**Kick-off: battery-driven 30 t rail transfer cart for hot loads**

Forges and heat-treatment shops set hot work down in one bay and need it in the next, where their crane can't reach. They want a low, self-powered flat cart on their existing floor rails, driven by radio by one operator who walks beside it.

**Load**
- 30 t on four feet of 230 × 230 mm, 7.5 t each. A foot may stand anywhere on the deck. The load's centre lies within 50 mm of the cart's.
- Loads measure up to 1.9 × 2.1 m.
- In air of 30 °C, the whole deck takes 600 °C for 30 min in each hour, 800 °C for 15 min, or 1000 °C for 10 min.

**Track and room**
- Level 38 kg/m rail, 134 mm high, head 68 mm, 1710 mm between the heads. It takes 110 kN a wheel.
- The cart parks in a space 3.0 m long and 2.5 m wide, fittings included. The loading surface is at most 700 mm above the rail.
- The maintenance crane lifts 6 t.

**Running**
- At least 20 m/min with full load, and 3.5 h of rolling under full load per charge. The trackside charger gives 48 V, 40 A.
- A stop within 0.5 m, fully loaded, when the emergency stop is pressed or power fails.
- The cart stops itself at floor cams at both ends of its run, and can be towed when dead.

**Service**
- Battery and wheels come out without disturbing the deck's surface. No battery unit weighs over 200 kg.

**Making**
We build about 60 a year, to order, as a mid-priced product. We are steel fabricators with a small machine shop. Our laser table takes sheets up to 1.5 × 3 m, and nothing here can bore a finished frame.

**Design reasoning**

**What 30 t asks of wheels and deck**

I start with the wheel load. I allow 4.6 t for the cart. A quarter of 30 t is 73.6 kN. With the load's centre 50 mm off both ways, the worst wheel takes 1.13 times that, plus 11.3 kN of cart: 95 kN, against the track's 110. On a rail head 52 mm wide between its rounded corners, a 450 mm wheel presses with 95 000/(450 × 52) = 4.1 N/mm². A 315 mm wheel would be at 5.8 and would wear itself and the rail sooner, so I take bought 450 mm cast crane wheels.

That wheel decides the layout. If the frame sits above the wheels, even a 200 mm beam brings the top to 450 + 200 + 82 = 732 mm, over the limit of 700. So each wheel stands inside a box girder, between two 15 mm webs 190 mm apart. The body is 460 mm deep and clears the rail by 50, and the loading surface comes to 592 mm.

With two feet over the cart's end, one to each girder, the weakest section is through the screw holes above the axle: 73.6 kN × 0.35 m / 207 cm³ = 124 MPa. With a foot at the deck's very side the outer web takes 85 % of it, and reaches about 215 MPa. The girders have reserve; the deck plate has little. Its widest gap is 305 mm, over the battery. A plain strip of 12 mm plate there would reach about 410 MPa under one foot, above the 355 MPa yield of S355. The plate also carries lengthwise, and the lining spreads the foot. I estimate a peak of 340 MPa in the frame, which has to be proved with strain gauges. The ribs, the partitions and the frames round the battery openings, which carry the deck there, are therefore S355 too. Those frames have R50 upper corners.

The deck is cut as two halves of 1100 × 2500 mm to suit the laser table, and butt-welded over the middle ribs.

**Keeping a hot load off the battery**

The deck needs a surface that survives 1000 °C and a layer that insulates. Brick alone, 67 mm on 3 of mortar, has a resistance of 0.064 m²K/W and would pass 500/0.064 = 7.8 kW/m² in steady contact. I use 32 mm split firebricks on 3 mm of mortar and 35 mm of load-bearing calcium silicate board. That gives 0.324 m²K/W and 1.5 kW/m² in the same 70 mm. A foot presses the board with at most 73.6 kN/230² = 1.4 MPa, against its 7. A welded flat-bar rim holds the 180 bricks, with ceramic fibre strips for expansion.

Full-load rolling takes about 1.4 % of 339 kN, or 4.8 kN. At 0.38 m/s, through gears and motor, that is 2.4 kW. Lithium cells would save weight that nobody needs, at a higher price, so I take 24 lead-acid cells of 250 Ah. They hold 12 kWh, and 3.5 h uses 70 % of it.

One battery lifted out from above would mean taking up bricks. Instead, three trays of eight cells, about 150 kg each, roll out through covered openings in one end. A roller under the deck rib stops a drawn tray from tipping, and a removable bar ends the pull.

Lined heat shields hang over the cells. A fan blows in low down, and heat and charging gas leave through slots right under the deck. A thermostat stops the cart when the air beside the cells reaches 45 °C, since the cells should stay under 50.

**One motor for 35 t**

Two geared motors would mean a second reducer and a second brake. I use one 3.5 kW, 48 V DC motor on a bought 92.7:1 helical reducer in the middle, with a floating shaft to each front wheel. Half-gear couplings let the frame flex.

At 1500 rpm the wheels turn at 16.2 rpm, which gives 22.9 m/min. Rated axle torque is 1800 N·m, or 8 kN of pull against the 4.8 needed. Starting in 1.5 s adds 34.6 t × 0.254 m/s² = 8.8 kN. The total of 13.6 kN is inside the 16 kN of the 3600 N·m peak, to which the controller and reducer are both limited. The couplings take 4000 N·m.

A spring-applied 36 N·m brake gives 36 × 92.7/0.225 = 14.8 kN at the rail. With 0.2 s to act, the loaded cart stops in less than 0.3 m. A nut under the right skirt releases the brake for towing.

Each wheel shaft runs in two 22215 spherical roller bearings. With a side push of a tenth of the wheel load, one bearing takes 58 kN. The inner one also takes the 9.5 kN push itself, which counts about threefold: 87 kN. Its rating of about 210 kN then gives some 19 000 h at this speed and full load. If the whole wheel load entered midway between the bearings, the 85 mm seat with its key would see 58.5 kN × 97.5 mm / 53.6 cm³ = 106 MPa. That is far below the yield of tempered 42CrMo4, but the shaft's fatigue strength at key and press fit has to be worked out before release.

We can't bore the frame, so no bearing seat is machined in it. Each ductile iron housing can shift 3 mm in its laser-cut hole. The fitter aligns all four wheels, clamps the housings with M12 screws, then drills and drives two 16 mm spring pins per housing. In single shear the pair takes 171 kN. The inner webs are open below the axles, so a whole wheelset goes in from below.

**Controls and cables**

The cabinet is folded sheet, set flush in the other end. It hangs on 15 mm spacers, because the plate behind it is heated by the deck, and its roof is insulated too. Battery and motor cables are 35 mm² in silicone rubber, run in steel conduits. The battery's run apart from the signal leads; the motor's share a conduit with the leads of brake, fan and thermal switches. The disconnect's two cables hang in free loops between a clamp on the cabinet's wall and a clip on the door, so the lugs don't flex.

Emergency stop, key, charging interlock and radio stop lie in series with the coils of brake and contactor. Two roller switches meet the floor cams, and their rollers hang 19 mm above rail level. I add an obstacle sensor at each end.

**Building order**

At 60 a year, laser-cut plate and welding need no dear tooling; of our own pieces only the housings are castings. The girders are welded first, then joined by the cross beams, and the end plates, deck, towing eyes and rim follow. After painting come the wheelsets, cabinet, drive, trays and covers, and the bricks last. For service, trays leave through the end, and wheels, drive and cabinet from below with the cart lifted.

**What I can sign**

- 30 t on four feet: missed in one case, and otherwise to be tested. At 340 MPa there is no reserve for an overload test, and I expect one weld end on a partition to yield locally and settle at the first load. The case missed: two feet side by side at the very end of the deck are beyond what the frame takes. The deck plate, partitions and end plates must become thicker, and the ribs too if need be, until a foot anywhere, that pair included, stresses no part of the frame beyond two thirds of yield. The sizes have to be worked out, and will add weight.
- Load size: met; the space inside the rim is 2144 × 2394 mm.
- Heat: to be tested. I estimate cells at 46 °C, but the drive bay at 93 °C and the reducer at 99 °C, hence class F winding and synthetic oil. In air of 40 °C a hot load can trip the thermostat. I can't show yet that it won't in air of 30 °C, which would strand the cart under its load, nor how warm the cabinet gets. Both must be calculated first, and the fan or the insulation improved if need be.
- Parking space: met, 2680 × 2200 mm over the towing eyes. Surface height: met, 592 mm.
- Wheel load: met, 95 kN on level track.
- Speed: met, 22.9 m/min. Running time: 3.5 h by calculation, to be tested.
- Emergency stop: met by calculation, under 0.3 m.
- End stops: met, if the customer's cams are at least 1.4 m long and the cart has as much free track left when it meets them. The ramp takes 0.38 × 1.5/2 = 0.29 m, but if the controller fails, a relay drops the brake only after up to 3 s: 0.38 × 3 + 0.25 = 1.4 m.
- Charging at 48 V: met, the socket takes 175 A against 40.
- Towing: met by calculation. The brake releases by hand, and each end has an eye of 25 mm plate for a rigid bar with a 24 mm pin. It has to take 25 kN: 14.8 to drag a brake left on, 4.8 to roll, and a quarter more for gear friction and jerks. The eye lies in line with the deck plate, so the pull doesn't bend the deck, and puts 15 MPa on it. The eye's two 6 mm fillets, each 140 mm long, see 21 MPa.
- Crane: met, 4.6 t against 6, which leaves 1.4 t for thicker plates and lifting gear, but slings rising straight from the lugs touch the skirts, so lifting needs a spreader beam and edge guards.
- Battery and wheel service: met; a tray weighs about 150 kg.
- Price: not costed, so it stays open until bought parts and our hours are priced.

Each obstacle sensor sits at one corner and doesn't watch the full width. The operator still has to look. A sign at each end, on the cabinet's right door and on the wide battery cover, tells him: "Walk level with the leading end. Let go of the button when anyone steps in the way." From there the load doesn't hide the track. A sign alone doesn't close this hazard: a risk assessment must settle whether each end needs sensors across its full width.

The model that follows doesn't have the thicker plates yet. To be done next, and all three hold up its release:

1. Calculate the whole frame afresh, with the towing pull, the hot deck's expansion and the fatigue of the welds, then measure it under load. Work out the wheel shafts' fatigue strength too.
2. Calculate the heat in the battery bay and the cabinet, then try the stop, the running time and the heat with a full load.
3. Assess the risk to people on the track at each end.

design.py (build123d, millimetres) builds the pieces and their assembly, and ends with product, the parts list, where each made piece names the folder of its shop programs. Its other words: bodies: what moves as one, the first standing still; joins: how the copies of a body hold; joints: a tree, each at 0 in the pose drawn; lifts_off: kept on by its weight, or free to be pulled out; couples: gears, screws, belts and cables; cables: drawn only; order: each copy with the way it comes from, and how far; show: about six seconds of the product at work; stands: false if it is held, hung or bolted down; mounted: what a wall, door or bench holds; carries: the load of its use; yearly: how many are made in a year; spec: the ratings, loads, sizes and flows of such a product; drives: what moves each axis; tools: tool points with their payload; unit: two parts of one bought reducer or screw. Part 1 of 5:

FILE: design.py
"""Battery-driven 30 t rail transfer cart with a firebrick deck. x runs across the track, y along it; the control end faces -y."""
import math

from build123d import *


# ---- Track and main sizes. Names that end in _UP are heights above the body's lower edge.
RAIL_H, RAIL_HEAD, RAIL_FOOT, RAIL_WEB = 134, 68, 114, 13  # 38 kg/m rail, GB/T 2585
RAIL_L, GAUGE, TRAVEL = 4500, 1710, 1400  # a length of the customer's track, and the run on it each way
WIDTH, LENGTH, FRAME_H, WHEELBASE, AXLE_UP = 2200, 2500, 460, 1380, 175
WHEEL_D = 450  # the body clears the rails by 50
LOW = RAIL_H + WHEEL_D / 2 - AXLE_UP
DECK_T, END_T = 12, 10  # the deck bears one foot of the load, 7.5 t on 230 x 230, anywhere
GIRDER_W, WEB_T, CHORD_T = 220, 15, 20
INNER_L = LENGTH - 2 * END_T

# ---- Screw threads, ISO 261: pitch, and clearance hole to ISO 273
PITCH = {3: 0.5, 4: 0.7, 5: 0.8, 6: 1, 8: 1.25, 10: 1.5, 12: 1.75, 16: 2}
CLEAR = {3: 3.4, 4: 4.5, 5: 5.5, 6: 6.6, 8: 9, 10: 11, 12: 13.5, 16: 17.5}
SUNK_HEAD = {5: 11.2, 10: 22.4, 12: 26.88}  # ISO 10642
FINE = 1  # pitch of the grease points, the aerial's stud and the guide roller's
PRESS, SLIP, LEAD_IN = 0.03, 0.04, 1  # on the diameter; chamfer of bores and spigots
HUB_PRESS, CAP_PRESS = 0.06, 0.09  # a hub's fit alone carries 3400 N m or more

# ---- Wheel: a one-piece crane wheel with one flange
TREAD_W, FLANGE_H, FLANGE_PLAY = 90, 22, 5
FLANGE_W, FLANK_SLOPE, ROOT_R, TIP_R = 20, 0.1, 8, 6
WHEEL_W = TREAD_W + FLANGE_W
HUB_D, HUB_W, RIM_BORE, DISC_T, DISH_DRAFT, DISH_R = 140, 100, 360, 40, 6, 12
COLLAR_D, SEAT_D, JOURNAL_D, COUPLING_BORE = 100, 85, 75, 65  # steps of the wheel shafts
WHEEL_KEY, COUPLING_KEY = (22, 14, 80, 9), (18, 11, 70, 7)  # DIN 6885 A: width, height, length, depth in the shaft
SHAFT_R, ROOT_CHAMFER = 2, 2.5  # fillet at the shoulders between the bearings, and the chamfer of the bores that sit over it
KEY_GAP = 0.4  # over the key's back
SLEEVE_AT = WHEEL_W / 2
COLLAR_AT, HUB_AT = SLEEVE_AT - HUB_W, SLEEVE_AT - HUB_W / 2  # the hub is pressed home against the collar

# ---- Wheel bearings. Names that end in _AT are distances from the middle of the girder; angles are from the top.
# The rail pushes a flange inward, so the inner bearing locates the wheel, on its housing's solid floor; the outer one floats.
BEARING_OD, BEARING_W, BEARING_AT = 130, 31, 82  # spherical roller bearing 22215
BEARING_FLOAT, BEARING_PLAY = 3, 0.1  # of the outer bearing each way, and of the inner one
WHEEL_SEAL, DRIVE_SEAL = (100, 120, 12), (75, 90, 8)  # DIN 3760
SHOULDER_D, SHOULDER_L, RELIEF_D = 86, 5, 120  # shoulders bear on one ring only
FLANGE_D, FLANGE_T, BOSS_D, BOSS_H = 270, 12, 110, 18
SPIGOT_D, BOSS_BORE, INNER_BOSS_D, INNER_BOSS_H = 180, 88, 190, 12
# No seat is machined in the frame: each housing is shifted in the web until the four wheels stand square and in one plane, then clamped and pinned.
HOUSING_SHIFT, HOUSING_PCD, HOUSING_SCREW, SCREW_ANGLES = 3, 230, 12, (20, 60, 100)
HOUSING_PIN, PIN_ANGLE, JACK_SCREW, JACK_ANGLE = (16, 26, 3), 40, 10, 80  # spring pin ISO 8752: diameter, length, wall; threads that jack the housing off
CLAMP_D, CLAMP_T, CLAMP_LEG, CLAMP_GAP = 280, 15, 45, 1  # the tapped horseshoe behind the web
SEAL_COVER_D, SEAL_COVER_T, SEAL_SPIGOT, SEAL_LIP_D = 176, 15, 3, 104
SEAL_SCREW, SEAL_SCREWS, SEAL_PCD = 10, 4, 155  # reached from outside, through the housing
RETAINER_T, RETAINER_SCREW, RETAINER_THREAD, RETAINER_GAP = 12, 12, 30, 0.5
CAP_D, CAP_T, CAP_SPIGOT, GREASE_D = 105, 5, 7, 10  # grease point M10 x 1
PORT_D, PORT_R, ELBOW, UNION_L = 8, 54, (14, 16, 24), 20  # the inner housing's grease port; its elbow's diameter, height and reach
GREASE_Y, GREASE_UP = 445, 290  # where the inner bearings are greased from outside
BEARING_END = BEARING_AT + BEARING_W
OUTER_AT, INNER_AT = BEARING_AT - SEAL_SPIGOT - BEARING_FLOAT, BEARING_AT - SEAL_SPIGOT - BEARING_PLAY  # the housings' faces for the seal covers
FLANGE_AT = GIRDER_W / 2
FLANGE_END = FLANGE_AT + FLANGE_T
BOSS_END, INNER_BOSS_END = FLANGE_END + BOSS_H, FLANGE_END + INNER_BOSS_H
SHAFT_END = BEARING_END - RETAINER_GAP
SEAL_COVER_H = SEAL_COVER_T + SEAL_SPIGOT

# ---- Drive
COUPLING_D, COUPLING_T, COUPLING_HUB, COUPLING_L, COUPLING_AT = 170, 18, 100, 80, 160
COUPLING_SCREW, COUPLING_SCREWS, COUPLING_PCD, COUPLING_GAP = 12, 6, 140, 5
FIT_BOLT, FIT_HEAD, FIT_NUT = (13, 32.5, 55), (18, 7.5), (10.8, 16, 14.4)  # DIN 609 M12: shank, its length, whole length; flats, height; ISO 7040: hexagon's height, collar, whole height
FLOAT_D = 70
STAGES = ((66, 15, 165), (74, 16, 135), (82, 18, 100))  # wheel, pinion and centre distance, from the axle to the motor
GEAR_LANES = ((-50, 80), (25, 50), (75, 34))  # middle and width of each stage's teeth
GEAR_SHAFTS = (70, 50, 40, 30)
GEAR_AT = [sum(stage[2] for stage in STAGES[:n]) for n in range(4)]
RATIO = math.prod(wheel / pinion for wheel, pinion, _ in STAGES)
CASE_W, CASE_WALL, CASE_R, OUTPUT_AT = 220, 12, (150, 125), 135
FOOT_W, FOOT_T, FOOT_TOP, FOOT_SCREW, DOWEL_D, DOWEL_L, DOWEL_PLAY = 360, 20, 160, 16, 12, 40, 0.3
FOOT_BOLTS = [(along, across) for along in (-120, 230) for across in (-150, 150)]  # from the axle's middle
FOOT_DOWELS = [(-70, 150), (180, -150)]
MOTOR_AT, MOTOR_FLANGE, MOTOR_FLANGE_T, MOTOR_PCD, MOTOR_SPIGOT, MOTOR_SCREW = 170, 250, 15, 215, 180, 12  # IEC flange FF215
MOTOR_D, MOTOR_L, MOTOR_SHAFT, MOTOR_SHAFT_L, MOTOR_KEY = 178, 320, 28, 60, (8, 7, 50, 4)
ARMATURE_D, ARMATURE_AT, ARMATURE_L, COMMUTATOR_D = 116, 60, 150, 76
BOX_AT, BOX_W, BOX_UP, BOX_GLANDS = 250, 100, 118, ((1, -30), (1, 0), (1, 30), (-1, 30))  # the motor's terminal box: two power leads, the thermal switch's, and the bay thermostat's
BRAKE_D, DISC_D, BRAKE_DISC_T, BRAKE_PLATE_T, BRAKE_COIL_T, BRAKE_PCD, FAN_AT, FAN_T, COWL_L = 150, 115, 10, 10, 36, 132, 84, 24, 125
RELEASE_UP, RELEASE_ROD, RELEASE_L, RELEASE_OUT, RELEASE_PLAY, RELEASE_BLOCK = 300, 8, 515, 25, 2, 16  # a nut under the right skirt lifts the brake for towing
RELEASE_Y = GEAR_AT[3] - WHEELBASE / 2
MOTOR_KW, MOTOR_RPM, EFFICIENCY = 3.5, 1500, 0.88  # under the warm deck the motor has a class F winding, and the reducer synthetic oil
AXLE_NM = round(9550 * MOTOR_KW / MOTOR_RPM * RATIO * EFFICIENCY, -2)

# ---- Frame
GIRDER_X = GAUGE / 2 - FLANGE_PLAY - FLANGE_W + WHEEL_W / 2
GIRDER_IN = GIRDER_W - 2 * WEB_T
SPAN = 2 * GIRDER_X - GIRDER_W
DIAPHRAGM_T, DIAPHRAGM_Y, DIAPHRAGM_HOLE = 10, (-960, -415, -150, 150, 415, 960), 60
TOP_CHORD_L, BOTTOM_CHORD_L = 2 * DIAPHRAGM_Y[-1] + DIAPHRAGM_T, 850  # open under the wheels
FIT_UP, CUT_PLAY = 0.6, 0.5  # a piece that is welded into a cut hole has this play a side, and bears on one side; play on the diameter of other cut holes
EDGE_BREAK = 0.5  # on the cut edges that a hand meets, before the paint; small pieces are tumbled instead
WAY_UP, WEB_HOLE_Y = 400, 1130  # cable ways
AERIAL_UP, AERIAL_STUD, AERIAL_STUD_L, AERIAL_L = 280, 10, 20, 85  # in the open under the right skirt
BEAM_T, BEAM_PITCH, BULKHEAD_Y, BEAM_FLANGE_W, BEAM_FLANGE_T = 12, 432, -1000, 100, 15
BEAM_Y = [BULKHEAD_Y + n * BEAM_PITCH for n in range(5)]
BEAM_HOLE_D, BEAM_HOLE_PITCH, BEAM_HOLE_UP = 160, 330, 190  # hand holes, which also bring the motor its air
BASE_T = 25
BASE_UP = AXLE_UP + FOOT_TOP
BASE_L = 2 * BEAM_PITCH - BEAM_T
RIB_T, RIB_X, RIB_H = 10, (-565, -280, 0, 280, 565), FRAME_H - BASE_UP - BASE_T
CONDUIT_D, CONDUIT_WALL, CONDUIT_OUT, MOTOR_WAY_X, SIGNAL_WAY_X = 42.4, 2.6, 16, 480, 720  # EN 10255 DN32
CONDUIT_BORE = CONDUIT_D - 2 * CONDUIT_WALL  # cable holes in webs and partitions take the same bush
GUARD_W, GUARD_T, GUARD_EDGE, GUARD_SCREW, GUARD_THREAD, GUARD_PITCH = SPAN / 2 + WEB_T, 2, 12, 6, 13, 300  # closes the drive from below
FLANGE_OFFSET, FLANGE_SCREW_AT = BEAM_FLANGE_W / 2 - BEAM_T, 20  # from the beam's middle
GUARD_SCREW_X = [side * GUARD_W / 2 + n * GUARD_PITCH for side in (-1, 1) for n in (-1, 0, 1)]
GUARD_SCREW_Y = (BEAM_Y[0], BEAM_Y[2] + FLANGE_SCREW_AT)
CORNER_IN, CORNER_UP, CORNER_R = 75, 205, (35, 120)  # the cut-back lower corners of the end plates
SKIRT_T, SKIRT_H = 6, 140
OVERHANG = WIDTH / 2 - SKIRT_T - GIRDER_X - GIRDER_W / 2
LUG_Y, LUG_T, LUG_H, LUG_CUT, LUG_EYE_D, LUG_EYE = 945, 20, 285, (42, 70), 46, (52, 165)  # the eye: out from the web, down from the deck
STAY_Y, STAY_T = (-435, 0, 435), 10
TOW_EYE, TOW_R, TOW_HOLE = (140, 90, 25), 45, (28, 55)  # for a rigid bar and 25 kN: width, reach and thickness; outer corners; the hole's diameter, and its distance from the end plate

# ---- Lining: split firebricks on a load-bearing insulating board
# Rated, in air of 30 C, for a load of 600 C on the whole deck for 30 min in each hour, of 800 C for 15 min, or of 1000 C for 10 min
RIM_H, RIM_T, RIM_W, RIM_L = 70, 8, 2160, 2410
STITCH_L, STITCH_LEG, STITCHES, STITCH_PITCH = 120, 6, 7, (330, 360)  # the welds at the rim's foot; their pitch at the ends and at the sides
BRICK_T, INSULATION_T, STRIP_T, JOINT_SUNK = 32, 35, 6, 1
BRICK, BRICKS, BRICK_JOINT, MIDDLE_JOINT = (114, 230, BRICK_T), (18, 10), (4, 6), (12, 20)
BED_T = RIM_H - INSULATION_T - BRICK[2]
LINING_W, LINING_L = RIM_W - 2 * RIM_T, RIM_L - 2 * RIM_T
BRICK_X, BRICK_Y = ([side * ((MIDDLE_JOINT[k] + BRICK[k]) / 2 + n * (BRICK[k] + BRICK_JOINT[k])) for side in (-1, 1) for n in range(BRICKS[k] // 2)] for k in (0, 1))

# ---- Covers and battery
COVER_WIDE, COVER_NARROW, COVER_H, COVER_T, COVER_R, COVER_GAP = 600, 410, 375, 5, 12, 1.5
COVER_X, COVER_UP, COVER_SCREW, COVER_EDGE, COVER_NOTCH = 565, 222.5, 5, 12, 8
COVER_LEDGE, LEDGE_R, LEDGE_TOP_R = 20, 15, 50  # the deck's load passes round the openings' upper corners
FLOOR_T, FLOOR_UP, PARTITION_T, PARTITION_X = 8, 20, 10, 320
# A fan blows into the middle compartment, low down, and through a port in each partition; the air takes heat and charging gas through slots under the deck, and out behind both skirts.
BLOWER_AT, BLOWER, BLOWER_BORE, BLOWER_HUB, BLOWER_PITCH = (250, 125), (120, 120, 25), 116, 42, 105  # 120 mm axial fan
AIR_PORT_D = 160  # at the fan's height
THERMOSTAT_AT, THERMOSTAT_THREAD, THERMOSTAT_STEM, THERMOSTAT_HEAD = (355, 330), 10, (6, 150), (30, 40)  # M10 x 1; its stem stands in the air beside the right tray's cell tops
VENT_H, WEB_VENTS, PARTITION_VENTS = 50, ((1040, 125), (1190, 60)), ((850, 125), (1060, 125))  # middle and length of each slot: 185 cm2 in all to the open air
HOUSING_NOTCH = (110, 320, 96)  # room to drop the idle wheelsets: along the axle, up, and into the floor
BAY_Y = BEAM_Y[4] + BEAM_T / 2
BAY_L = INNER_L / 2 - BAY_Y
BAY_RIB_T, BAY_RIB_H, MOUSE_HOLE_D, MOUSE_HOLE_PITCH = 20, 72, 40, 170  # over each tray: it stiffens the deck, and holds the drawn tray down
SHIELD_W, SHIELD_L, SHIELD_H, SHIELD_T, SHIELD_X = 170, 440, 30, 2, 107  # each side of that rib
SHIELD_LINER_W, SHIELD_LINER_T = 180, 15  # under each shield and against the rib, foil down
# Places on a tray are from the middle of its back, on its underside.
TRAY_W, TRAY_L, TRAY_H, TRAY_T, TRAY_ROOM, TRAY_PLAY = 360, 508, 200, 3, 448, 2
TRAY_Y, TRAY_UP = BAY_Y + TRAY_PLAY, 58
TRAY_FRONT = 2 * TRAY_T + TRAY_ROOM
TRAY_END_H, TRAY_EYE_D, TRAY_EYE, LEAD_NOTCH = 315, 20, (150, 297), (120, 30)  # lifting eyes stand above the cells
TRAY_CORNER = 15  # cut off the ends' upper corners, to pass the cover frame
HANDLE_D, HANDLE_AT = 12, (501, 180)  # 41 clear for the fingers, each side of the plug
TRACK_X, TRACK_Y, TRACK_L, TRACK_T, TRACK_GUIDE, TRACK_SCREW, TRACK_SCREW_PITCH = 162, 1038, 396, 3, 15, 6, 300
ROLLER_D, ROLLER_W, ROLLER_AXLE, ROLLERS, ROLLER_PITCH = 32, 24, 8, 7, 60
GUIDE_D, GUIDE_W, GUIDE_STUD, GUIDE_GAP, GUIDE_LUG = 22, 12, 10, 1, (30, 36, 10)  # the roller under the rib
GUIDE_UP = FRAME_H - BAY_RIB_H - GUIDE_GAP - GUIDE_D / 2 - TRAY_UP
STOP_BAR, STOP_BAR_Y, STOP_SCREW, STOP_SCREW_Y, STOP_THREAD = (135, 20, 10), 1105, 8, (1200, 1228), 18  # ends the pull at 336, until it is unscrewed
TRAY_PIN, TRAY_PIN_AT, TRAY_POST_D = (10, 10, 8, 13), (125, 482), 25  # shoulder screw ISO 7379 that locks the tray: shoulder and thread, each with its length
TRAY_POST_H = TRAY_UP + TRAY_T + CUT_PLAY - TRAY_PIN[1] - FLOOR_UP
CELL, CELL_GAP, CELL_ROWS, POST_D, POST_H, POST_SCREW, POST_THREAD = (175, 110, 285), 2, 4, 20, 15, 8, 15
LINK_PITCH, LINK_T, CUP_D, CUP_SKIRT, CUP_H, BOLT_HEAD_D = CELL[1] + CELL_GAP, 3, 30, 10, 14, 24  # insulated links and bolts leave no live metal bare
COLUMN_X = (CELL[0] + CELL_GAP) / 2
POST_X = COLUMN_X - LINK_PITCH / 2
POST_TOP = TRAY_T + CELL[2] + POST_H
ROW_Y = [TRAY_T + TRAY_ROOM / 2 + (n - (CELL_ROWS - 1) / 2) * LINK_PITCH for n in range(CELL_ROWS)]
TRAY_PLUG_UP, PLUG_LAP, HARNESS_X, HARNESS_LOOP = 175, 25, 100, 45  # the mouth of the tray's plug, how far its mate goes in, and the slack of the mate's leads
POWER_WAY_X = COVER_X + HARNESS_X
WAYS_X = (-SIGNAL_WAY_X, -POWER_WAY_X, POWER_WAY_X, SIGNAL_WAY_X)
LUG_REACH, LUG_BARREL = 40, 13  # cable lug DIN 46235, 35 mm2, M8
JUMPER_Y = 1205  # the cables from tray to tray
FUSE_PITCH = 61  # ANL fuse
FUSE = ((JUMPER_Y - FUSE_PITCH / 2, 270), (116, 36, 40), [(0, -26), (0, 26)])  # on the partition behind the wide cover: its middle, size and screws
POWER_D, SIGNAL_D, WIRE_D = 11, 6, 4  # cables

# ---- Fittings on the end plates, as seen when facing them
LAMP_X, LAMP_UP, LAMP_W, LAMP_SCREW, LAMP_SCREW_AT, LAMP_BASE_T, LENS = 880, 230, 56, 4, 50, 6, (50, 88, 32)
HOOD_UP, HOOD_W, HOOD_H, HOOD_D, HOOD_T, HOOD_EARS, HOOD_EAR_H = 392, 68, 64, 70, 3, 106, 56
HOOD_SCREW, HOOD_SCREWS = 4, [(x, y) for x in (-45, 45) for y in (-22, 16)]
SENSOR, SENSOR_X, SENSOR_OUT = (24, 50, 50), 5, 8
ANGLE_T, ANGLE_H, ANGLE_FOOT, ANGLE_LEG = 2, 44, 22, 54
ANGLE_SCREWS, SENSOR_SCREWS = [(-21, -12), (-21, 12)], [(-14, 20), (14, 46)]  # on the end plate; up and out on the leg
LEAD_HOLE_D = 12
SWITCH_X, SWITCH_BRACKET, SWITCH_BRACKET_UP, SWITCH_UP, SWITCH_OUT, SWITCH_LEAD_UP = (-660, -535), (46, 230, 6), -12, 54, 24, 132
SWITCH, SWITCH_SCREW, SWITCH_SCREWS, SWITCH_GLAND_H = (40, 72, 38), 5, [(x, y) for x in (-15, 15) for y in (-30, 30)], 18  # EN 50041
SWITCH_PIVOT, SWITCH_ARM = -50, 26
SOCKET_X, SOCKET_UP, SOCKET_CUT, SOCKET, SOCKET_POLE = 548, 196, (36, 78), (25, 55, 80), 13  # SB175 housing
SOCKET_TAB, SOCKET_SCREW, SOCKET_SCREWS = (70, 90, 10), 6, [(30, 0), (58.6, 0)]
SIGN, SIGN_X = (260, 140, 1), 220  # its place on the cabinet's right door, clear of the lock

# ---- Cabinet, measured from the middle of its front
CABINET_W, CABINET_H, CABINET_T, CABINET_UP, CABINET_GAP = 800, 320, 2, 168, 3
SPACER_D, SPACER_L = 12, 15  # the cabinet hangs clear of the bulkhead, which the deck heats
ROOF_LINER_L = 780  # on the cabinet's roof, foil up
CABINET_D, BACK_T = LENGTH / 2 + BULKHEAD_Y - BEAM_T / 2 - SPACER_L, 5
PANEL_Z = BACK_T - CABINET_D
CASE_D = -PANEL_Z - CABINET_T
DOOR_W, DOOR_H, DOOR_D, DOOR_GAP, PIVOT_IN = 378, 274, 16, 2, 8
DOOR_X = (DOOR_W + DOOR_GAP) / 2
PIVOT_X = DOOR_X + DOOR_W / 2 - PIVOT_IN
PIN_D, PIN_L, PIN_PLAY, BUSH_D, BUSH_PLAY = 5, 30, 0.2, 10, 0.4
CABINET_IN = CABINET_H - 2 * CABINET_T
BUSH_L = (CABINET_IN - DOOR_H) / 2 - BUSH_PLAY
DOOR_FRAME_AT, DOOR_FRAME_T, LIP_W, LIP_H, LIP_X = 20, 3, 21, 240, -1.5
WINDOW, WINDOW_X, WINDOW_R, GASKET_W, GASKET_T, GASKET_FOOT = (326, 242), 191, 8, 12, 6, 13.8  # a sponge on a hard foot, round each window of the frame, seals on its door
STRAP_W, STRAP_T, CABINET_SCREW, CABINET_SCREW_Y, BACK_SCREW, BACK_SCREW_Y = 30, 6, 6, (-120, 120), 5, (-60, 60)
STRAP_X = CABINET_W / 2 - CABINET_T - STRAP_W / 2
BUTTON_HOLE, BUTTON_D, METER_HOLE, METER_D = 22.5, 22, 52.5, 52  # IEC 60947-5-1 panel holes; 52 mm gauge
DISCONNECT, SELECTOR, STOP, KEY_SWITCH, METER, LOCK = (-275, 32), (-185, 32), (-95, 32), (-230, -33), (-140, -33), (47, -22)
DISCONNECT_D, DISCONNECT_POSTS, BLOCK_D, METER_DEEP = 70, (-20, 20), 48, 45  # depths behind the door's face
LOCK_PLATE, LOCK_BARREL, LOCK_SQUARE, CAM_REACH = (30, 88, 4), 14, 8, 36
CAM_T, CAM_RAMP = 4, (4, 2.5)
LOCK_DEEP = DOOR_FRAME_AT + DOOR_FRAME_T + CUT_PLAY  # the cam turns in behind the frame with play
# The left door's thin leads lie side by side: they rise beside its hinge and run along its top, in one clip each way.
LANES, LANE_PITCH, LANE_X, LANE_Y, LANE_DEEP, LOOP_Y, FRONT_DEEP = 6, 6.5, -330, 88, 36, -146, 84
CLIP_X, CLIP_Y, CLIP_L, CLIP_PAD, CLIP_T = -278, -12, 14, 28, 2
# The disconnect's two cables hang in U-loops, from a clamp on the cabinet's wall beside the hinge to a clip on the door under their lugs.
CABLE_CLAMP_AT, CABLE_CLAMP, CABLE_CLAMP_PITCH, CABLE_CLAMP_COVER, CABLE_CLAMP_SCREW = (47, 66), (36, 30, 27), 20, 3, 6  # height and depth of a twin clamp DIN 3015-3, size 1D
POWER_CLIP_Y, POWER_CLIP_L, POWER_CLIP_D = -29, 15, 16
ARCH_Y, POWER_LOOP_Y, POWER_LOOP_W = 104, (-106, -112), 106  # the cables' way over the clamp; the bottoms of the near and the far loop, and their width
BRACKET_T, BRACKET_TOP, BRACKET_HOLE = 5, 40, 25  # the angles that carry clamp and clip
WALL_BRACKET, DOOR_BRACKET = (CABLE_CLAMP[0], 40), (20, DISCONNECT_D + (LUG_BARREL - POWER_CLIP_D) / 2 - CABINET_T)  # width and height
DEVICE_SCREW, EAR_T = 4, 6
# Each unit on the back panel: its middle, its width, height and depth, and its screws
CONTROL_FUSE = ((-195, -45), (30, 50, 25), [(0, -33), (0, 33)])
CONTACTOR = ((-130, -43), (70, 60, 60), [(0, -38), (0, 38)])
CONTROLLER = ((110, -53), (180, 140, 60), [(x, y) for x in (-98, 98) for y in (-55, 55)])
CONVERTER = ((-70, 77), (110, 70, 38), [(-63, 0), (63, 0)])
RECEIVER = ((100, 85), (120, 76, 45), [(-68, 0), (68, 0)])
FUSE_POSTS, CONTACTOR_POSTS, CONTROLLER_POSTS = [(FUSE_PITCH / 2, 0), (-FUSE_PITCH / 2, 0)], [(-20, 10), (20, 10)], [(-65, 10), (65, 10), (20, 50), (-20, 50)]
CONVERTER_IN, CONVERTER_OUT, RECEIVER_PLUG, AERIAL_PLUG, COIL_PLUG, CONTROL_PLUG = (35, -22), (-35, -22), (-40, -22), (40, -22), (0, -18), (-65, 52)
CONTROL_FUSE_IN, CONTROL_FUSE_OUT = (0, 15), (0, -15)
BOARD_AT, BOARD, STANDOFF_H, BOARD_SCREW = (-255, 77), (190, 100, 1.6), 10, 3
BOARD_SCREWS = [(x, y) for x in (-89, 89) for y in (-42, 42)] + [(0, -24), (0, 24)]
PLUG_PITCH, PLUG_H = 5.08, 22  # keyed plug-in terminals
PLUGS = {  # middle on the board and poles
    "front left lamp": (-72, 40, 2), "front sensor": (-53, 40, 3), "front limit": (-34, 40, 2), "rear limit": (-18, 40, 2), "rear left lamp": (-2, 40, 2),
    "brake": (18, 40, 2), "rear right lamp": (34, 40, 2), "rear sensor": (53, 40, 3), "front right lamp": (72, 40, 2),
    "fan": (30, 7, 2), "motor heat": (48, 7, 2), "charge pilot": (48, -12, 2),
    "selector": (-74, -40, 2), "stop": (-58, -40, 2), "key": (-42, -40, 2), "contactor": (-26, -40, 2), "controller": (5, -40, 8), "radio": (44, -40, 5), "supply": (68, -40, 2)}
GLAND_SIZES = {POWER_D: (20, 24, 26), SIGNAL_D: (16, 19, 22)}  # EN 62444 M20 and M16: thread, across flats, height
SIGNAL_Y, SIGNAL_Z, SIGNAL_PITCH = BOARD_AT[1] + PLUGS["brake"][1], -165, 30  # room for a spanner between the glands
GLANDS = {  # side, height, depth and cable
    "plus": (-1, 0, -162.5, POWER_D), "minus": (1, -43, -142.5, POWER_D), "motor 1": (1, 52, -142.5, POWER_D), "motor 2": (1, 84, -142.5, POWER_D),
    "charge plus": (1, -128, -126, POWER_D), "charge minus": (1, -110, -154.5, POWER_D),
    **{name: (-1, SIGNAL_Y, SIGNAL_Z + SIGNAL_PITCH * n, SIGNAL_D) for n, name in enumerate(list(PLUGS)[:5])},
    **{name: (1, SIGNAL_Y, SIGNAL_Z + SIGNAL_PITCH * n, SIGNAL_D) for n, name in enumerate(list(PLUGS)[8:4:-1])},
    "fan": (1, 84, -60, SIGNAL_D), "motor heat": (1, 84, -90, SIGNAL_D), "charge pilot": (1, 52, -105, SIGNAL_D), "aerial": (1, 52, -60, SIGNAL_D)}

ON_BASE = (Align.CENTER, Align.CENTER, Align.MIN)
HANGING = (Align.CENTER, Align.CENTER, Align.MAX)
UPRIGHT = (Align.CENTER, Align.MIN)


# ======== Features that several pieces share
def ring_of(pcd, count, start=0):
    return [(pcd / 2 * math.cos(math.radians(start + 360 * n / count)), pcd / 2 * math.sin(math.radians(start + 360 * n / count))) for n in range(count)]


def each_side(*angles):
    """Places on a housing's pitch circle, each side of its top at +x."""
    return [(HOUSING_PCD / 2 * math.cos(math.radians(angle)), side * HOUSING_PCD / 2 * math.sin(math.radians(angle))) for side in (-1, 1) for angle in angles]


def rims(builder, *places):
    """The round edges of the given diameters at the given heights."""
    circles = builder.edges().filter_by(GeomType.CIRCLE)
    return [e for e in circles if any(abs(2 * e.radius - d) < 0.2 and abs(e.arc_center.Z - z) < 0.01 for d, z in places)]


def face_of(builder, side):
    """A plate's face at +z (1) or at -z (-1)."""
    return builder.faces().sort_by(Axis.Z)[-1 if side > 0 else 0]


def cut_edges(builder, side):
    """The outline and the openings in that face, without its round holes."""
    return ShapeList(edge for wire in face_of(builder, side).wires() if len(wire.edges()) > 1 for edge in wire.edges())


def lower_edges(builder):
    """Of a plate that stands on y = 0."""
    return builder.edges().filter_by(Axis.X).group_by(Axis.Y)[0]


def tapped(d, depth):
    """A blind tapped hole with the run-out of its tap drill."""
    Hole(d / 2, depth)
    Hole(round(d - PITCH[d], 1) / 2, depth + 3 * PITCH[d])


def countersunk(d, depth):
    CounterSinkHole(CLEAR[d] / 2, SUNK_HEAD[d] / 2, depth, 90)


def folded(t, *corners):
    """The section of a strip of thickness t whose middle runs through the corners, bent to an inside radius of t."""
    with BuildSketch() as section:
        with BuildLine():
            FilletPolyline(*corners, radius=1.5 * t)
        trace(line_width=t)
    return section.sketch


def channel(width, height, t):
    return folded(t, ((t - width) / 2, height), ((t - width) / 2, t / 2), ((width - t) / 2, t / 2), ((width - t) / 2, height))


def key_seat(key, shaft_d, middle):
    """The outline of a key on the floor of its seat, on the +x side of a shaft."""
    with BuildSketch(Plane((shaft_d / 2 - key[3], 0, middle), x_dir=(0, 0, 1), z_dir=(1, 0, 0))) as seat:
        SlotOverall(key[2], key[0])
    return seat.sketch


def keyway_reach(key, bore):
    return bore / 2 - key[3] + key[1] + KEY_GAP


def hub_keyway(key, bore, length):
    Box(keyway_reach(key, bore), key[0], length, align=(Align.MIN, Align.CENTER, Align.CENTER), mode=Mode.SUBTRACT)


def strip(length, width, t, align=(Align.CENTER, Align.CENTER)):
    with BuildPart() as plate:
        with BuildSketch():
            Rectangle(length, width, align=align)
        extrude(amount=t)
    return plate.part


def cover_screws(width):
    return [(x * (width / 2 - COVER_EDGE), y * (COVER_H / 2 - COVER_EDGE)) for x in (-1, 1) for y in (-1, 1)]


COVERS = ((-COVER_X, COVER_NARROW), (0, COVER_WIDE), (COVER_X, COVER_NARROW))
LAMP_SCREWS = [(x, LAMP_UP + y) for x in (-LAMP_X, LAMP_X) for y in (-LAMP_SCREW_AT, LAMP_SCREW_AT)]
SENSOR_LEAD = (SENSOR_X - LAMP_X, HOOD_UP)
SWITCH_LEADS = [(x - SWITCH[2] / 2, SWITCH_LEAD_UP) for x in SWITCH_X]
CABINET_SCREWS = [(x, y) for x in (-STRAP_X, STRAP_X) for y in CABINET_SCREW_Y]
BACK_SCREWS = [(x, y) for x in (-STRAP_X, STRAP_X) for y in BACK_SCREW_Y]
DEVICE_SCREWS = [(at[0] + x, at[1] + y) for at, _, screws in (CONTROL_FUSE, CONTACTOR, CONTROLLER, CONVERTER, RECEIVER) for x, y in screws]
STANDOFFS = [(BOARD_AT[0] + x, BOARD_AT[1] + y) for x, y in BOARD_SCREWS]
BASE_OFFSET = -WHEELBASE / 2 - BEAM_Y[1]
HOUSING_SCREWS, HOUSING_PINS, JACK_SCREWS, SEAL_SCREW_RING = each_side(*SCREW_ANGLES), each_side(PIN_ANGLE), each_side(JACK_ANGLE), ring_of(SEAL_PCD, SEAL_SCREWS, 45)
AXLES = [(-WHEELBASE / 2, AXLE_UP), (WHEELBASE / 2, AXLE_UP)]
WEB_PINS = [(y + aside, up + rise) for y, up in AXLES for rise, aside in HOUSING_PINS]
GREASE_POINTS = [(-GREASE_Y, GREASE_UP), (GREASE_Y, GREASE_UP)]
BLOWER_SCREWS = [(x * BLOWER_PITCH / 2, y * BLOWER_PITCH / 2) for x in (-1, 1) for y in (-1, 1)]
TRACKS_X = [(x + side * TRACK_X, side) for x, _ in COVERS for side in (1, -1)]
TRACK_SCREWS = [(0, -TRACK_SCREW_PITCH / 2), (0, TRACK_SCREW_PITCH / 2)]


# ======== Welded frame
def vent_slots(slots, shift=0, top=FRAME_H):
    with BuildSketch() as cuts:
        for middle, length in slots:
            with Locations((middle - shift, top)):
                RectangleRounded(length, 2 * VENT_H, WEB_T)
    return cuts.sketch


def web_outline():
    """All four webs. Both girders are cut alike; only the right one takes the brake's rod and the aerial."""
    with BuildSketch() as outline:
        Rectangle(INNER_L, FRAME_H, align=UPRIGHT)
        with Locations(AXLES):
            Circle(SPIGOT_D / 2 + HOUSING_SHIFT, mode=Mode.SUBTRACT)
            with Locations([(aside, rise) for rise, aside in HOUSING_SCREWS]):
                Circle(HOUSING_SCREW / 2 + HOUSING_SHIFT, mode=Mode.SUBTRACT)
        with Locations(WEB_PINS):
            Circle(HOUSING_PIN[0] / 2, mode=Mode.SUBTRACT)
        with Locations((RELEASE_Y, RELEASE_UP)):
            Circle(LEAD_HOLE_D / 2, mode=Mode.SUBTRACT)
        add(vent_slots(WEB_VENTS), mode=Mode.SUBTRACT)
    return outline.sketch


def make_girder_web():
    with BuildPart() as web:
        extrude(web_outline(), amount=WEB_T)
        with Locations((0, 0, WEB_T)):
            with Locations(GREASE_POINTS):
                Hole(GREASE_D / 2)
            with Locations((-WEB_HOLE_Y, AERIAL_UP)):
                Hole(AERIAL_STUD / 2)
        chamfer(lower_edges(web), EDGE_BREAK)
    return web.part


def make_inner_web():
    """Open below each axle, so that a whole wheelset goes in and drops out."""
    with BuildPart() as web:
        extrude(web_outline(), amount=WEB_T)
        with BuildSketch():
            with Locations(AXLES):
                Rectangle(SPIGOT_D + 2 * HOUSING_SHIFT, AXLE_UP, align=(Align.CENTER, Align.MAX))
            with Locations((-WEB_HOLE_Y, WAY_UP), (WEB_HOLE_Y, WAY_UP)):
                Circle(CONDUIT_BORE / 2)
            with Locations(GREASE_POINTS):
                Circle(LEAD_HOLE_D / 2)
        extrude(amount=WEB_T, mode=Mode.SUBTRACT)
        chamfer(lower_edges(web), EDGE_BREAK)
    return web.part


def make_top_chord():
    return strip(GIRDER_IN, TOP_CHORD_L, CHORD_T)


def make_bottom_chord():
    with BuildPart() as chord:
        add(strip(GIRDER_IN, BOTTOM_CHORD_L, CHORD_T))
        chamfer(cut_edges(chord, -1), EDGE_BREAK)
    return chord.part


def make_diaphragm():
    height = FRAME_H - 2 * CHORD_T
    with BuildPart() as diaphragm:
        with BuildSketch() as outline:
            Rectangle(GIRDER_IN, height, align=UPRIGHT)
            chamfer(outline.vertices(), WEB_T)  # clears the long welds
            with Locations((0, height / 2)):
                Circle(DIAPHRAGM_HOLE / 2, mode=Mode.SUBTRACT)
        extrude(amount=DIAPHRAGM_T)
    return diaphragm.part


def beam_outline(bottom, ways):
    with BuildSketch() as outline:
        with Locations((0, bottom)):
            Rectangle(SPAN, FRAME_H - bottom, align=UPRIGHT)
        with Locations([(x, WAY_UP + FIT_UP) for x in ways]):
            Circle(CONDUIT_D / 2 + FIT_UP, mode=Mode.SUBTRACT)
    return outline.sketch


def make_cross_beam():
    with BuildPart() as beam:
        extrude(beam_outline(BEAM_FLANGE_T, WAYS_X), amount=BEAM_T)
        with Locations((0, BEAM_HOLE_UP, BEAM_T)), GridLocations(BEAM_HOLE_PITCH, 0, 4, 1):
            Hole(BEAM_HOLE_D / 2)
    return beam.part


def make_battery_beam():
    with BuildPart() as beam:
        extrude(beam_outline(FLOOR_UP - FLOOR_T, WAYS_X), amount=BEAM_T)
        with BuildSketch(), Locations((-SPAN / 2, 0), (SPAN / 2, 0)):
            RectangleRounded(2 * HOUSING_NOTCH[0], 2 * HOUSING_NOTCH[1], 2 * BEAM_T)
        extrude(amount=BEAM_T, mode=Mode.SUBTRACT)
        with Locations((*BLOWER_AT, BEAM_T)):
            Hole(BLOWER_BORE / 2)
            with Locations(BLOWER_SCREWS):
                Hole(DEVICE_SCREW / 2)
        with Locations((*THERMOSTAT_AT, BEAM_T)):
            Hole(THERMOSTAT_THREAD / 2)
        chamfer(lower_edges(beam).sort_by(Axis.Z)[-1], EDGE_BREAK)
    return beam.part


def make_bulkhead():
    with BuildPart() as beam:
        extrude(beam_outline(0, (*WAYS_X, MOTOR_WAY_X)), amount=BEAM_T)
        with Locations((0, CABINET_UP, BEAM_T)), Locations(CABINET_SCREWS):
            Hole(CLEAR[CABINET_SCREW] / 2)
        with Locations([Plane((x, 0, BEAM_T / 2), z_dir=(0, -1, 0)) for x in GUARD_SCREW_X]):
            tapped(GUARD_SCREW, GUARD_THREAD)
    return beam.part


def make_drive_beam():
    with BuildPart() as beam:
        extrude(beam_outline(FRAME_H - RIB_H, (*WAYS_X, MOTOR_WAY_X)), amount=BEAM_T)
    return beam.part


def make_beam_flange():
    with BuildPart() as flange:
        with BuildSketch():
            Rectangle(SPAN, BEAM_FLANGE_W)
            with Locations([(x, FLANGE_SCREW_AT - FLANGE_OFFSET) for x in GUARD_SCREW_X]):
                Circle(GUARD_SCREW / 2, mode=Mode.SUBTRACT)
        extrude(amount=BEAM_FLANGE_T)
        chamfer(cut_edges(flange, -1).filter_by(Axis.X), EDGE_BREAK)
    return flange.part


def make_drive_guard():
    span = GUARD_SCREW_Y[1] - GUARD_SCREW_Y[0]
    with BuildPart() as guard:
        with BuildSketch():
            RectangleRounded(GUARD_W - 2 * GUARD_T, span + 2 * GUARD_EDGE, GUARD_EDGE)
            with GridLocations(GUARD_PITCH, span, 3, 2):
                Circle((CLEAR[GUARD_SCREW] + CUT_PLAY) / 2, mode=Mode.SUBTRACT)
        extrude(amount=GUARD_T)
        chamfer(cut_edges(guard, -1), EDGE_BREAK)
    return guard.part


def make_deck_rib():
    return strip(BEAM_PITCH - BEAM_T, RIB_H, RIB_T, UPRIGHT)


def make_bay_rib():
    with BuildPart() as rib:
        with BuildSketch():
            Rectangle(BAY_L, BAY_RIB_H, align=(Align.MIN, Align.MIN))
            with Locations((BAY_L / 2, BAY_RIB_H)), GridLocations(MOUSE_HOLE_PITCH, 0, 3, 1):
                Circle(MOUSE_HOLE_D / 2, mode=Mode.SUBTRACT)  # no gas is trapped behind it
        extrude(amount=BAY_RIB_T)
        with Locations([Plane((y - BAY_Y, 0, BAY_RIB_T / 2), z_dir=(0, -1, 0)) for y in STOP_SCREW_Y]):
            tapped(STOP_SCREW, STOP_THREAD)
    return rib.part


def make_reducer_base():
    with BuildPart() as base:
        with BuildSketch():
            Rectangle(FOOT_W, BASE_L)
            with Locations([(across, BASE_OFFSET + along) for along, across in FOOT_BOLTS]):
                Circle(FOOT_SCREW / 2, mode=Mode.SUBTRACT)
            with Locations([(across, BASE_OFFSET + along) for along, across in FOOT_DOWELS]):
                Circle((DOWEL_D - PRESS) / 2, mode=Mode.SUBTRACT)
        extrude(amount=BASE_T)
    return base.part


def tube(length):
    with BuildPart() as pipe:
        with BuildSketch():
            Circle(CONDUIT_D / 2)
            Circle(CONDUIT_BORE / 2, mode=Mode.SUBTRACT)
        extrude(amount=length)
    return pipe.part


def make_conduit():
    return tube(4 * BEAM_PITCH + 2 * CONDUIT_OUT)


def make_motor_conduit():
    return tube(BEAM_PITCH + 2 * CONDUIT_OUT)


def make_battery_floor():
    with BuildPart() as floor:
        with BuildSketch():
            Rectangle(SPAN, BAY_L, align=UPRIGHT)
            with Locations((-SPAN / 2, 0), (SPAN / 2, 0)):
                RectangleRounded(2 * HOUSING_NOTCH[0], 2 * HOUSING_NOTCH[2], 2 * BEAM_T, mode=Mode.SUBTRACT)
            with Locations([(x, TRACK_Y - BAY_Y) for x, _ in TRACKS_X]), Locations(TRACK_SCREWS):
                Circle(TRACK_SCREW / 2, mode=Mode.SUBTRACT)
        extrude(amount=FLOOR_T)
        chamfer(cut_edges(floor, -1).filter_by_position(Axis.Y, EDGE_BREAK, HOUSING_NOTCH[2] + EDGE_BREAK), EDGE_BREAK)  # round both notches
    return floor.part


def make_partition():
    with BuildPart() as partition:
        with BuildSketch():
            Rectangle(BAY_L, FRAME_H - FLOOR_UP, align=(Align.MIN, Align.MIN))
            add(vent_slots(PARTITION_VENTS, BAY_Y, FRAME_H - FLOOR_UP), mode=Mode.SUBTRACT)
            with Locations((BAY_L / 2, BLOWER_AT[1] - FLOOR_UP)):
                Circle(AIR_PORT_D / 2, mode=Mode.SUBTRACT)
            with Locations((JUMPER_Y - BAY_Y, WAY_UP - FLOOR_UP)):
                Circle(CONDUIT_BORE / 2, mode=Mode.SUBTRACT)
            with Locations((FUSE[0][0] - BAY_Y, FUSE[0][1] - FLOOR_UP)), Locations(FUSE[2]):
                Circle(DEVICE_SCREW / 2, mode=Mode.SUBTRACT)
        extrude(amount=PARTITION_T)
    return partition.part


def make_heat_shield():
    with BuildPart() as shield:
        extrude(Plane.XZ * channel(SHIELD_W, SHIELD_H, SHIELD_T), amount=SHIELD_L / 2, both=True)
    return shield.part

def end_outline():
    """Both end plates: cut-back corners, and the holes of two lamps and a hooded sensor."""
    half = WIDTH / 2
    with BuildSketch() as outline:
        Polygon((half, FRAME_H), (-half, FRAME_H), (-half, CORNER_UP), (CORNER_IN - half, 0), (half - CORNER_IN, 0), (half, CORNER_UP), align=None)
        knees = outline.vertices().group_by(Axis.Y)[1]
        fillet(knees, CORNER_R[1])
        fillet(outline.vertices().group_by(Axis.Y)[0], CORNER_R[0])
        with Locations((-LAMP_X, LAMP_UP), (LAMP_X, LAMP_UP), SENSOR_LEAD):
            Circle(LEAD_HOLE_D / 2, mode=Mode.SUBTRACT)
        with Locations(LAMP_SCREWS):
            Circle(LAMP_SCREW / 2, mode=Mode.SUBTRACT)
        with Locations((-LAMP_X, HOOD_UP)), Locations(HOOD_SCREWS + ANGLE_SCREWS):
            Circle(HOOD_SCREW / 2, mode=Mode.SUBTRACT)
    return outline.sketch


def end_edges(plate):
    """All of the outer face and the outline of the inner one, but for the top, which is welded to the deck."""
    return [edge for edge in cut_edges(plate, 1) + face_of(plate, -1).outer_wire().edges() if edge.center().Y < FRAME_H - EDGE_BREAK]


def make_control_end_plate():
    with BuildPart() as plate:
        extrude(end_outline(), amount=END_T)
        with BuildSketch():
            Rectangle(CABINET_W + 2 * CABINET_GAP, CABINET_UP + CABINET_H / 2 + CABINET_GAP, align=UPRIGHT)
            with Locations((SOCKET_X, SOCKET_UP)):
                RectangleRounded(*SOCKET_CUT, END_T / 2)
            with Locations(SWITCH_LEADS):
                Circle(LEAD_HOLE_D / 2)
        extrude(amount=END_T, mode=Mode.SUBTRACT)
        chamfer(end_edges(plate), EDGE_BREAK)
    return plate.part


def make_panel_end_plate():
    with BuildPart() as plate:
        extrude(end_outline(), amount=END_T)
        with BuildSketch():
            for x, width in COVERS:
                with Locations((x, COVER_UP)):
                    RectangleRounded(width + 2 * COVER_GAP, COVER_H + 2 * COVER_GAP, COVER_R + COVER_GAP)
        extrude(amount=END_T, mode=Mode.SUBTRACT)
        chamfer(end_edges(plate), EDGE_BREAK)
    return plate.part


def cover_frame(width):
    grow = COVER_GAP - FIT_UP
    with BuildSketch() as opening:
        Rectangle(width + 2 * (COVER_GAP - COVER_LEDGE), COVER_H + 2 * (COVER_GAP - COVER_LEDGE))
        fillet(opening.vertices().group_by(Axis.Y)[-1], LEDGE_TOP_R)
        fillet(opening.vertices().group_by(Axis.Y)[0], LEDGE_R)
    with BuildPart() as frame:
        with BuildSketch():
            with Locations((0, -FIT_UP)):
                RectangleRounded(width + 2 * grow, COVER_H + 2 * grow, COVER_R + grow)
            add(opening.sketch, mode=Mode.SUBTRACT)
            with Locations(cover_screws(width)):
                Circle(COVER_SCREW / 2, mode=Mode.SUBTRACT)
        extrude(amount=END_T - COVER_T)
    return frame.part


def make_wide_cover_frame():
    return cover_frame(COVER_WIDE)


def make_narrow_cover_frame():
    return cover_frame(COVER_NARROW)


def cover(width):
    with BuildPart() as plate:
        with BuildSketch():
            RectangleRounded(width, COVER_H, COVER_R)
            with Locations((0, COVER_H / 2)):
                Circle(COVER_NOTCH / 2, mode=Mode.SUBTRACT)  # to prise it out
        extrude(amount=COVER_T)
        chamfer(cut_edges(plate, 1), EDGE_BREAK)
        with Locations((0, 0, COVER_T)), Locations(cover_screws(width)):
            countersunk(COVER_SCREW, COVER_T)
    return plate.part


def make_wide_cover():
    return cover(COVER_WIDE)


def make_narrow_cover():
    return cover(COVER_NARROW)


def make_switch_bracket():
    with BuildPart() as bracket:
        with BuildSketch():
            Rectangle(*SWITCH_BRACKET[:2], align=(Align.MIN, Align.MIN))
            with Locations((SWITCH_OUT, SWITCH_UP - SWITCH_BRACKET_UP)), Locations(SWITCH_SCREWS):
                Circle(SWITCH_SCREW / 2, mode=Mode.SUBTRACT)
        extrude(amount=SWITCH_BRACKET[2])
    return bracket.part


def make_socket_tab():
    with BuildPart() as tab:
        with BuildSketch():
            Rectangle(*SOCKET_TAB[:2], align=(Align.MIN, Align.CENTER))
            with Locations(SOCKET_SCREWS):
                Circle(SOCKET_SCREW / 2, mode=Mode.SUBTRACT)
        extrude(amount=SOCKET_TAB[2])
    return tab.part


def make_skirt():
    with BuildPart() as skirt:
        add(strip(INNER_L, SKIRT_H, SKIRT_T, UPRIGHT))
        chamfer(lower_edges(skirt), EDGE_BREAK)
    return skirt.part


def make_skirt_stay():
    return strip(OVERHANG, SKIRT_H, STAY_T, (Align.MIN, Align.MAX))


def make_lifting_lug():
    with BuildPart() as lug:
        with BuildSketch():
            Polygon((0, 0), (0, -LUG_H), (OVERHANG - LUG_CUT[0], -LUG_H), (OVERHANG, LUG_CUT[1] - LUG_H), (OVERHANG, 0), align=None)
            with Locations((LUG_EYE[0], -LUG_EYE[1])):
                Circle(LUG_EYE_D / 2, mode=Mode.SUBTRACT)
        extrude(amount=LUG_T)
    return lug.part


def make_towing_eye():
    """It lies in line with the deck plate, so that the pull doesn't bend the deck. y points out of the cart."""
    with BuildPart() as lug:
        with BuildSketch() as outline:
            Rectangle(*TOW_EYE[:2], align=UPRIGHT)
            fillet(outline.vertices().group_by(Axis.Y)[-1], TOW_R)
            with Locations((0, TOW_HOLE[1])):
                Circle(TOW_HOLE[0] / 2, mode=Mode.SUBTRACT)
        extrude(amount=TOW_EYE[2])
    return lug.part


def make_deck_plate():
    with BuildPart() as deck:
        add(strip(WIDTH / 2, LENGTH, DECK_T))  # two halves for the laser's table, butt-welded over the middle ribs and dressed flush
        chamfer(cut_edges(deck, 1).sort_by(Axis.X)[1:], EDGE_BREAK)  # not at the butt weld
    return deck.part


def make_side_rim():
    return strip(LINING_L, RIM_H, RIM_T)


def make_end_rim():
    with BuildPart() as rim:
        add(strip(RIM_W, RIM_H, RIM_T))
        chamfer(cut_edges(rim, -1).filter_by(Axis.Y), EDGE_BREAK)  # the sawn ends make the rim's corners
    return rim.part


def make_rim_weld():
    """A stitch along x, in the corner between the deck at z = 0 and the rim at y = 0."""
    with BuildPart() as bead:
        with BuildSketch() as outline:
            SlotOverall(STITCH_L, 2 * STITCH_LEG)
            split(bisect_by=Plane.XZ, keep=Keep.BOTTOM)
        revolve(axis=Axis.X, revolution_arc=90)
    return bead.part


# ======== Wheels, bearings and shafts: the axis is z, keys lie toward +x
def make_wheel():
    half, hub, rim, tread = WHEEL_W / 2, HUB_D / 2, RIM_BORE / 2, WHEEL_D / 2
    root, tip = (tread, FLANGE_W - half), tread + FLANGE_H
    with BuildPart() as wheel:
        with BuildSketch(Plane.XZ) as section:
            Polygon((SEAT_D / 2, COLLAR_AT), (hub, COLLAR_AT), (hub + DISH_DRAFT, -DISC_T / 2), (rim - DISH_DRAFT, -DISC_T / 2), (rim, -half), (tip, -half),
                    (tip, root[1] - FLANK_SLOPE * FLANGE_H), root, (tread, half), (rim, half), (rim - DISH_DRAFT, DISC_T / 2),
                    (hub + DISH_DRAFT, DISC_T / 2), (hub, half), (SEAT_D / 2, half), align=None)
            fillet([v for v in section.vertices() if abs(abs(v.Y) - DISC_T / 2) < 0.01], DISH_R)
            fillet(section.vertices().sort_by_distance(root)[0], ROOT_R)
            fillet(section.vertices().group_by(Axis.X)[-1], TIP_R)
        revolve(axis=Axis.Z)
        chamfer(rims(wheel, (WHEEL_D, half)), 3 * LEAD_IN)
        chamfer(rims(wheel, (SEAT_D, half)), LEAD_IN)
        chamfer(rims(wheel, (SEAT_D, COLLAR_AT)), ROOT_CHAMFER)
        hub_keyway(WHEEL_KEY, SEAT_D, WHEEL_W)
    return wheel.part


SEAT_END, SHAFT_TIP = SLEEVE_AT - RETAINER_GAP, COUPLING_AT + COUPLING_L
SHAFT_STEPS = [(JOURNAL_D + PRESS, -SHAFT_END, SHAFT_END), (COLLAR_D, -SLEEVE_AT, COLLAR_AT), (SEAT_D + HUB_PRESS, COLLAR_AT, SEAT_END)]  # diameter, from, to


def wheel_shaft(steps, tapped_ends):
    with BuildPart() as shaft:
        for d, start, end in steps:
            with Locations((0, 0, start)):
                Cylinder(d / 2, end - start, align=ON_BASE)
        chamfer(rims(shaft, (JOURNAL_D, SHAFT_END), (SEAT_D, SEAT_END), (JOURNAL_D, -SHAFT_END), (COUPLING_BORE, -SHAFT_TIP)), LEAD_IN)
        fillet(rims(shaft, (JOURNAL_D, -SLEEVE_AT), (SEAT_D, COLLAR_AT), (JOURNAL_D, SEAT_END)), SHAFT_R)
        extrude(key_seat(WHEEL_KEY, SEAT_D, HUB_AT), amount=WHEEL_KEY[1], mode=Mode.SUBTRACT)
        with Locations([Plane((0, 0, side * SHAFT_END), z_dir=(0, 0, side)) for side in tapped_ends]):
            tapped(RETAINER_SCREW, RETAINER_THREAD)
    return shaft.part


def make_idle_shaft():
    return wheel_shaft(SHAFT_STEPS, (1, -1))


def make_drive_shaft():
    with BuildPart() as shaft:
        add(wheel_shaft([*SHAFT_STEPS, (COUPLING_BORE + HUB_PRESS, -SHAFT_TIP, -SHAFT_END)], (1,)))
        extrude(key_seat(COUPLING_KEY, COUPLING_BORE, COUPLING_L / 2 - SHAFT_TIP), amount=COUPLING_KEY[1], mode=Mode.SUBTRACT)
    return shaft.part


SLEEVE_L, DRIVE_SLEEVE_L = BEARING_AT - SLEEVE_AT, COUPLING_AT - BEARING_END


def make_seal_sleeve():
    with BuildPart() as sleeve:
        Cylinder(WHEEL_SEAL[0] / 2, SLEEVE_L - SHOULDER_L, align=ON_BASE)
        Cylinder(SHOULDER_D / 2, SLEEVE_L, align=ON_BASE)
        Cylinder((JOURNAL_D + PRESS + 2 * SLIP) / 2, SLEEVE_L, align=ON_BASE, mode=Mode.SUBTRACT)
        chamfer(rims(sleeve, (WHEEL_SEAL[0], SLEEVE_L - SHOULDER_L)), LEAD_IN)
        chamfer(rims(sleeve, (JOURNAL_D, 0)), ROOT_CHAMFER)
    return sleeve.part


def make_drive_sleeve():
    """The coupling hub, pressed home on it, clamps the inner bearing and its seal sleeve against the shaft's collar."""
    with BuildPart() as sleeve:
        Cylinder(SHOULDER_D / 2, SHOULDER_L, align=ON_BASE)
        Cylinder(DRIVE_SEAL[0] / 2, DRIVE_SLEEVE_L, align=ON_BASE)
        Cylinder((COUPLING_BORE + HUB_PRESS + 2 * SLIP) / 2, DRIVE_SLEEVE_L, align=ON_BASE, mode=Mode.SUBTRACT)
        chamfer(rims(sleeve, (DRIVE_SEAL[0], DRIVE_SLEEVE_L), (COUPLING_BORE, 0)), LEAD_IN)
    return sleeve.part


def flanged_housing(face, floor, boss_d, end):
    """z = 0 is the middle of the girder, and x points up."""
    with BuildPart() as housing:
        with Locations((0, 0, FLANGE_AT)):
            Cylinder(SPIGOT_D / 2, FLANGE_AT - face, align=HANGING)
            Cylinder(FLANGE_D / 2, FLANGE_T, align=ON_BASE)
            Cylinder(boss_d / 2, end - FLANGE_AT, align=ON_BASE)
        Cylinder(BEARING_OD / 2, floor, align=ON_BASE, mode=Mode.SUBTRACT)
        with Locations((0, 0, end)):
            CounterBoreHole(BOSS_BORE / 2, DRIVE_SEAL[1] / 2, DRIVE_SEAL[2])
        chamfer(rims(housing, (SPIGOT_D, face), (BEARING_OD, face), (FLANGE_D, FLANGE_END), (boss_d, end)), LEAD_IN)
        chamfer(rims(housing, (DRIVE_SEAL[1], end)), LEAD_IN / 2)
        with Locations((0, 0, FLANGE_END)):
            with Locations(HOUSING_SCREWS):
                countersunk(HOUSING_SCREW, FLANGE_T)
            with Locations(HOUSING_PINS):
                CounterSinkHole(HOUSING_PIN[0] / 2, HOUSING_PIN[0] / 2 + EDGE_BREAK, FLANGE_T, 90)
    return housing.part


def make_bearing_housing():
    with BuildPart() as housing:
        add(flanged_housing(OUTER_AT, BEARING_END + BEARING_FLOAT, BOSS_D, BOSS_END))
        with Locations((0, 0, FLANGE_END)):
            with Locations(SEAL_SCREW_RING):
                countersunk(SEAL_SCREW, FLANGE_END - OUTER_AT)
            with Locations(JACK_SCREWS):
                CounterSinkHole(JACK_SCREW / 2, JACK_SCREW / 2 + EDGE_BREAK, FLANGE_T, 90)
    return housing.part


def make_inner_housing():
    with BuildPart() as housing:
        add(flanged_housing(INNER_AT, BEARING_END, INNER_BOSS_D, INNER_BOSS_END))
        Cylinder(RELIEF_D / 2, BEARING_END + SHOULDER_L, align=ON_BASE, mode=Mode.SUBTRACT)
        with Locations((0, 0, INNER_BOSS_END)):
            with Locations(SEAL_SCREW_RING):
                countersunk(SEAL_SCREW, INNER_BOSS_END - INNER_AT)
            with Locations((PORT_R, 0)):
                Hole(PORT_D / 2)
    return housing.part


def make_seal_cover():
    """z = 0 is the face toward the wheel; the spigot closes the bearing's seat."""
    top = SEAL_COVER_H
    with BuildPart() as lid:
        Cylinder(SEAL_COVER_D / 2, SEAL_COVER_T, align=ON_BASE)
        Cylinder((BEARING_OD - 2 * SLIP) / 2, top, align=ON_BASE)
        with Locations((0, 0, top)):
            CounterBoreHole(SEAL_LIP_D / 2, WHEEL_SEAL[1] / 2, top - SEAL_COVER_T + WHEEL_SEAL[2] + LEAD_IN)
        chamfer(rims(lid, (SEAL_COVER_D, 0)), LEAD_IN)
        chamfer(rims(lid, (BEARING_OD, top), (WHEEL_SEAL[1], top)), LEAD_IN / 2)
        with Locations((0, 0, SEAL_COVER_T)), Locations(SEAL_SCREW_RING):
            Hole(SEAL_SCREW / 2)
    return lid.part


def make_clamp_plate():
    """It goes up into the girder with its mouth first, and is turned over the housing's spigot."""
    mouth = SPIGOT_D + 2 * CLAMP_GAP
    with BuildPart() as plate:
        with BuildSketch():
            Circle(CLAMP_D / 2)
            Circle(mouth / 2, mode=Mode.SUBTRACT)
            Rectangle(CLAMP_D, mouth, align=(Align.MAX, Align.CENTER), mode=Mode.SUBTRACT)
            with Locations((-CLAMP_LEG, 0)):
                Rectangle(CLAMP_D, CLAMP_D, align=(Align.MAX, Align.CENTER), mode=Mode.SUBTRACT)
            with Locations(HOUSING_SCREWS):
                Circle(HOUSING_SCREW / 2, mode=Mode.SUBTRACT)
            with Locations(HOUSING_PINS):
                Circle(HOUSING_PIN[0] / 2 + HOUSING_SHIFT, mode=Mode.SUBTRACT)  # the pins are driven out through these
        extrude(amount=CLAMP_T)
    return plate.part


def make_retainer():
    with BuildPart() as plate:
        Cylinder(SHOULDER_D / 2, RETAINER_T, align=ON_BASE)
        chamfer(rims(plate, (SHOULDER_D, RETAINER_T)), LEAD_IN)
        with Locations((0, 0, RETAINER_T)):
            countersunk(RETAINER_SCREW, RETAINER_T)
    return plate.part


def make_hub_cap():
    with BuildPart() as cap:
        Cylinder(CAP_D / 2, CAP_T, align=ON_BASE)
        Cylinder((DRIVE_SEAL[1] + CAP_PRESS) / 2, CAP_SPIGOT, align=HANGING)
        chamfer(rims(cap, (CAP_D, CAP_T), (DRIVE_SEAL[1], -CAP_SPIGOT)), LEAD_IN)
        with Locations((0, 0, CAP_T)):
            Hole(GREASE_D / 2)
    return cap.part
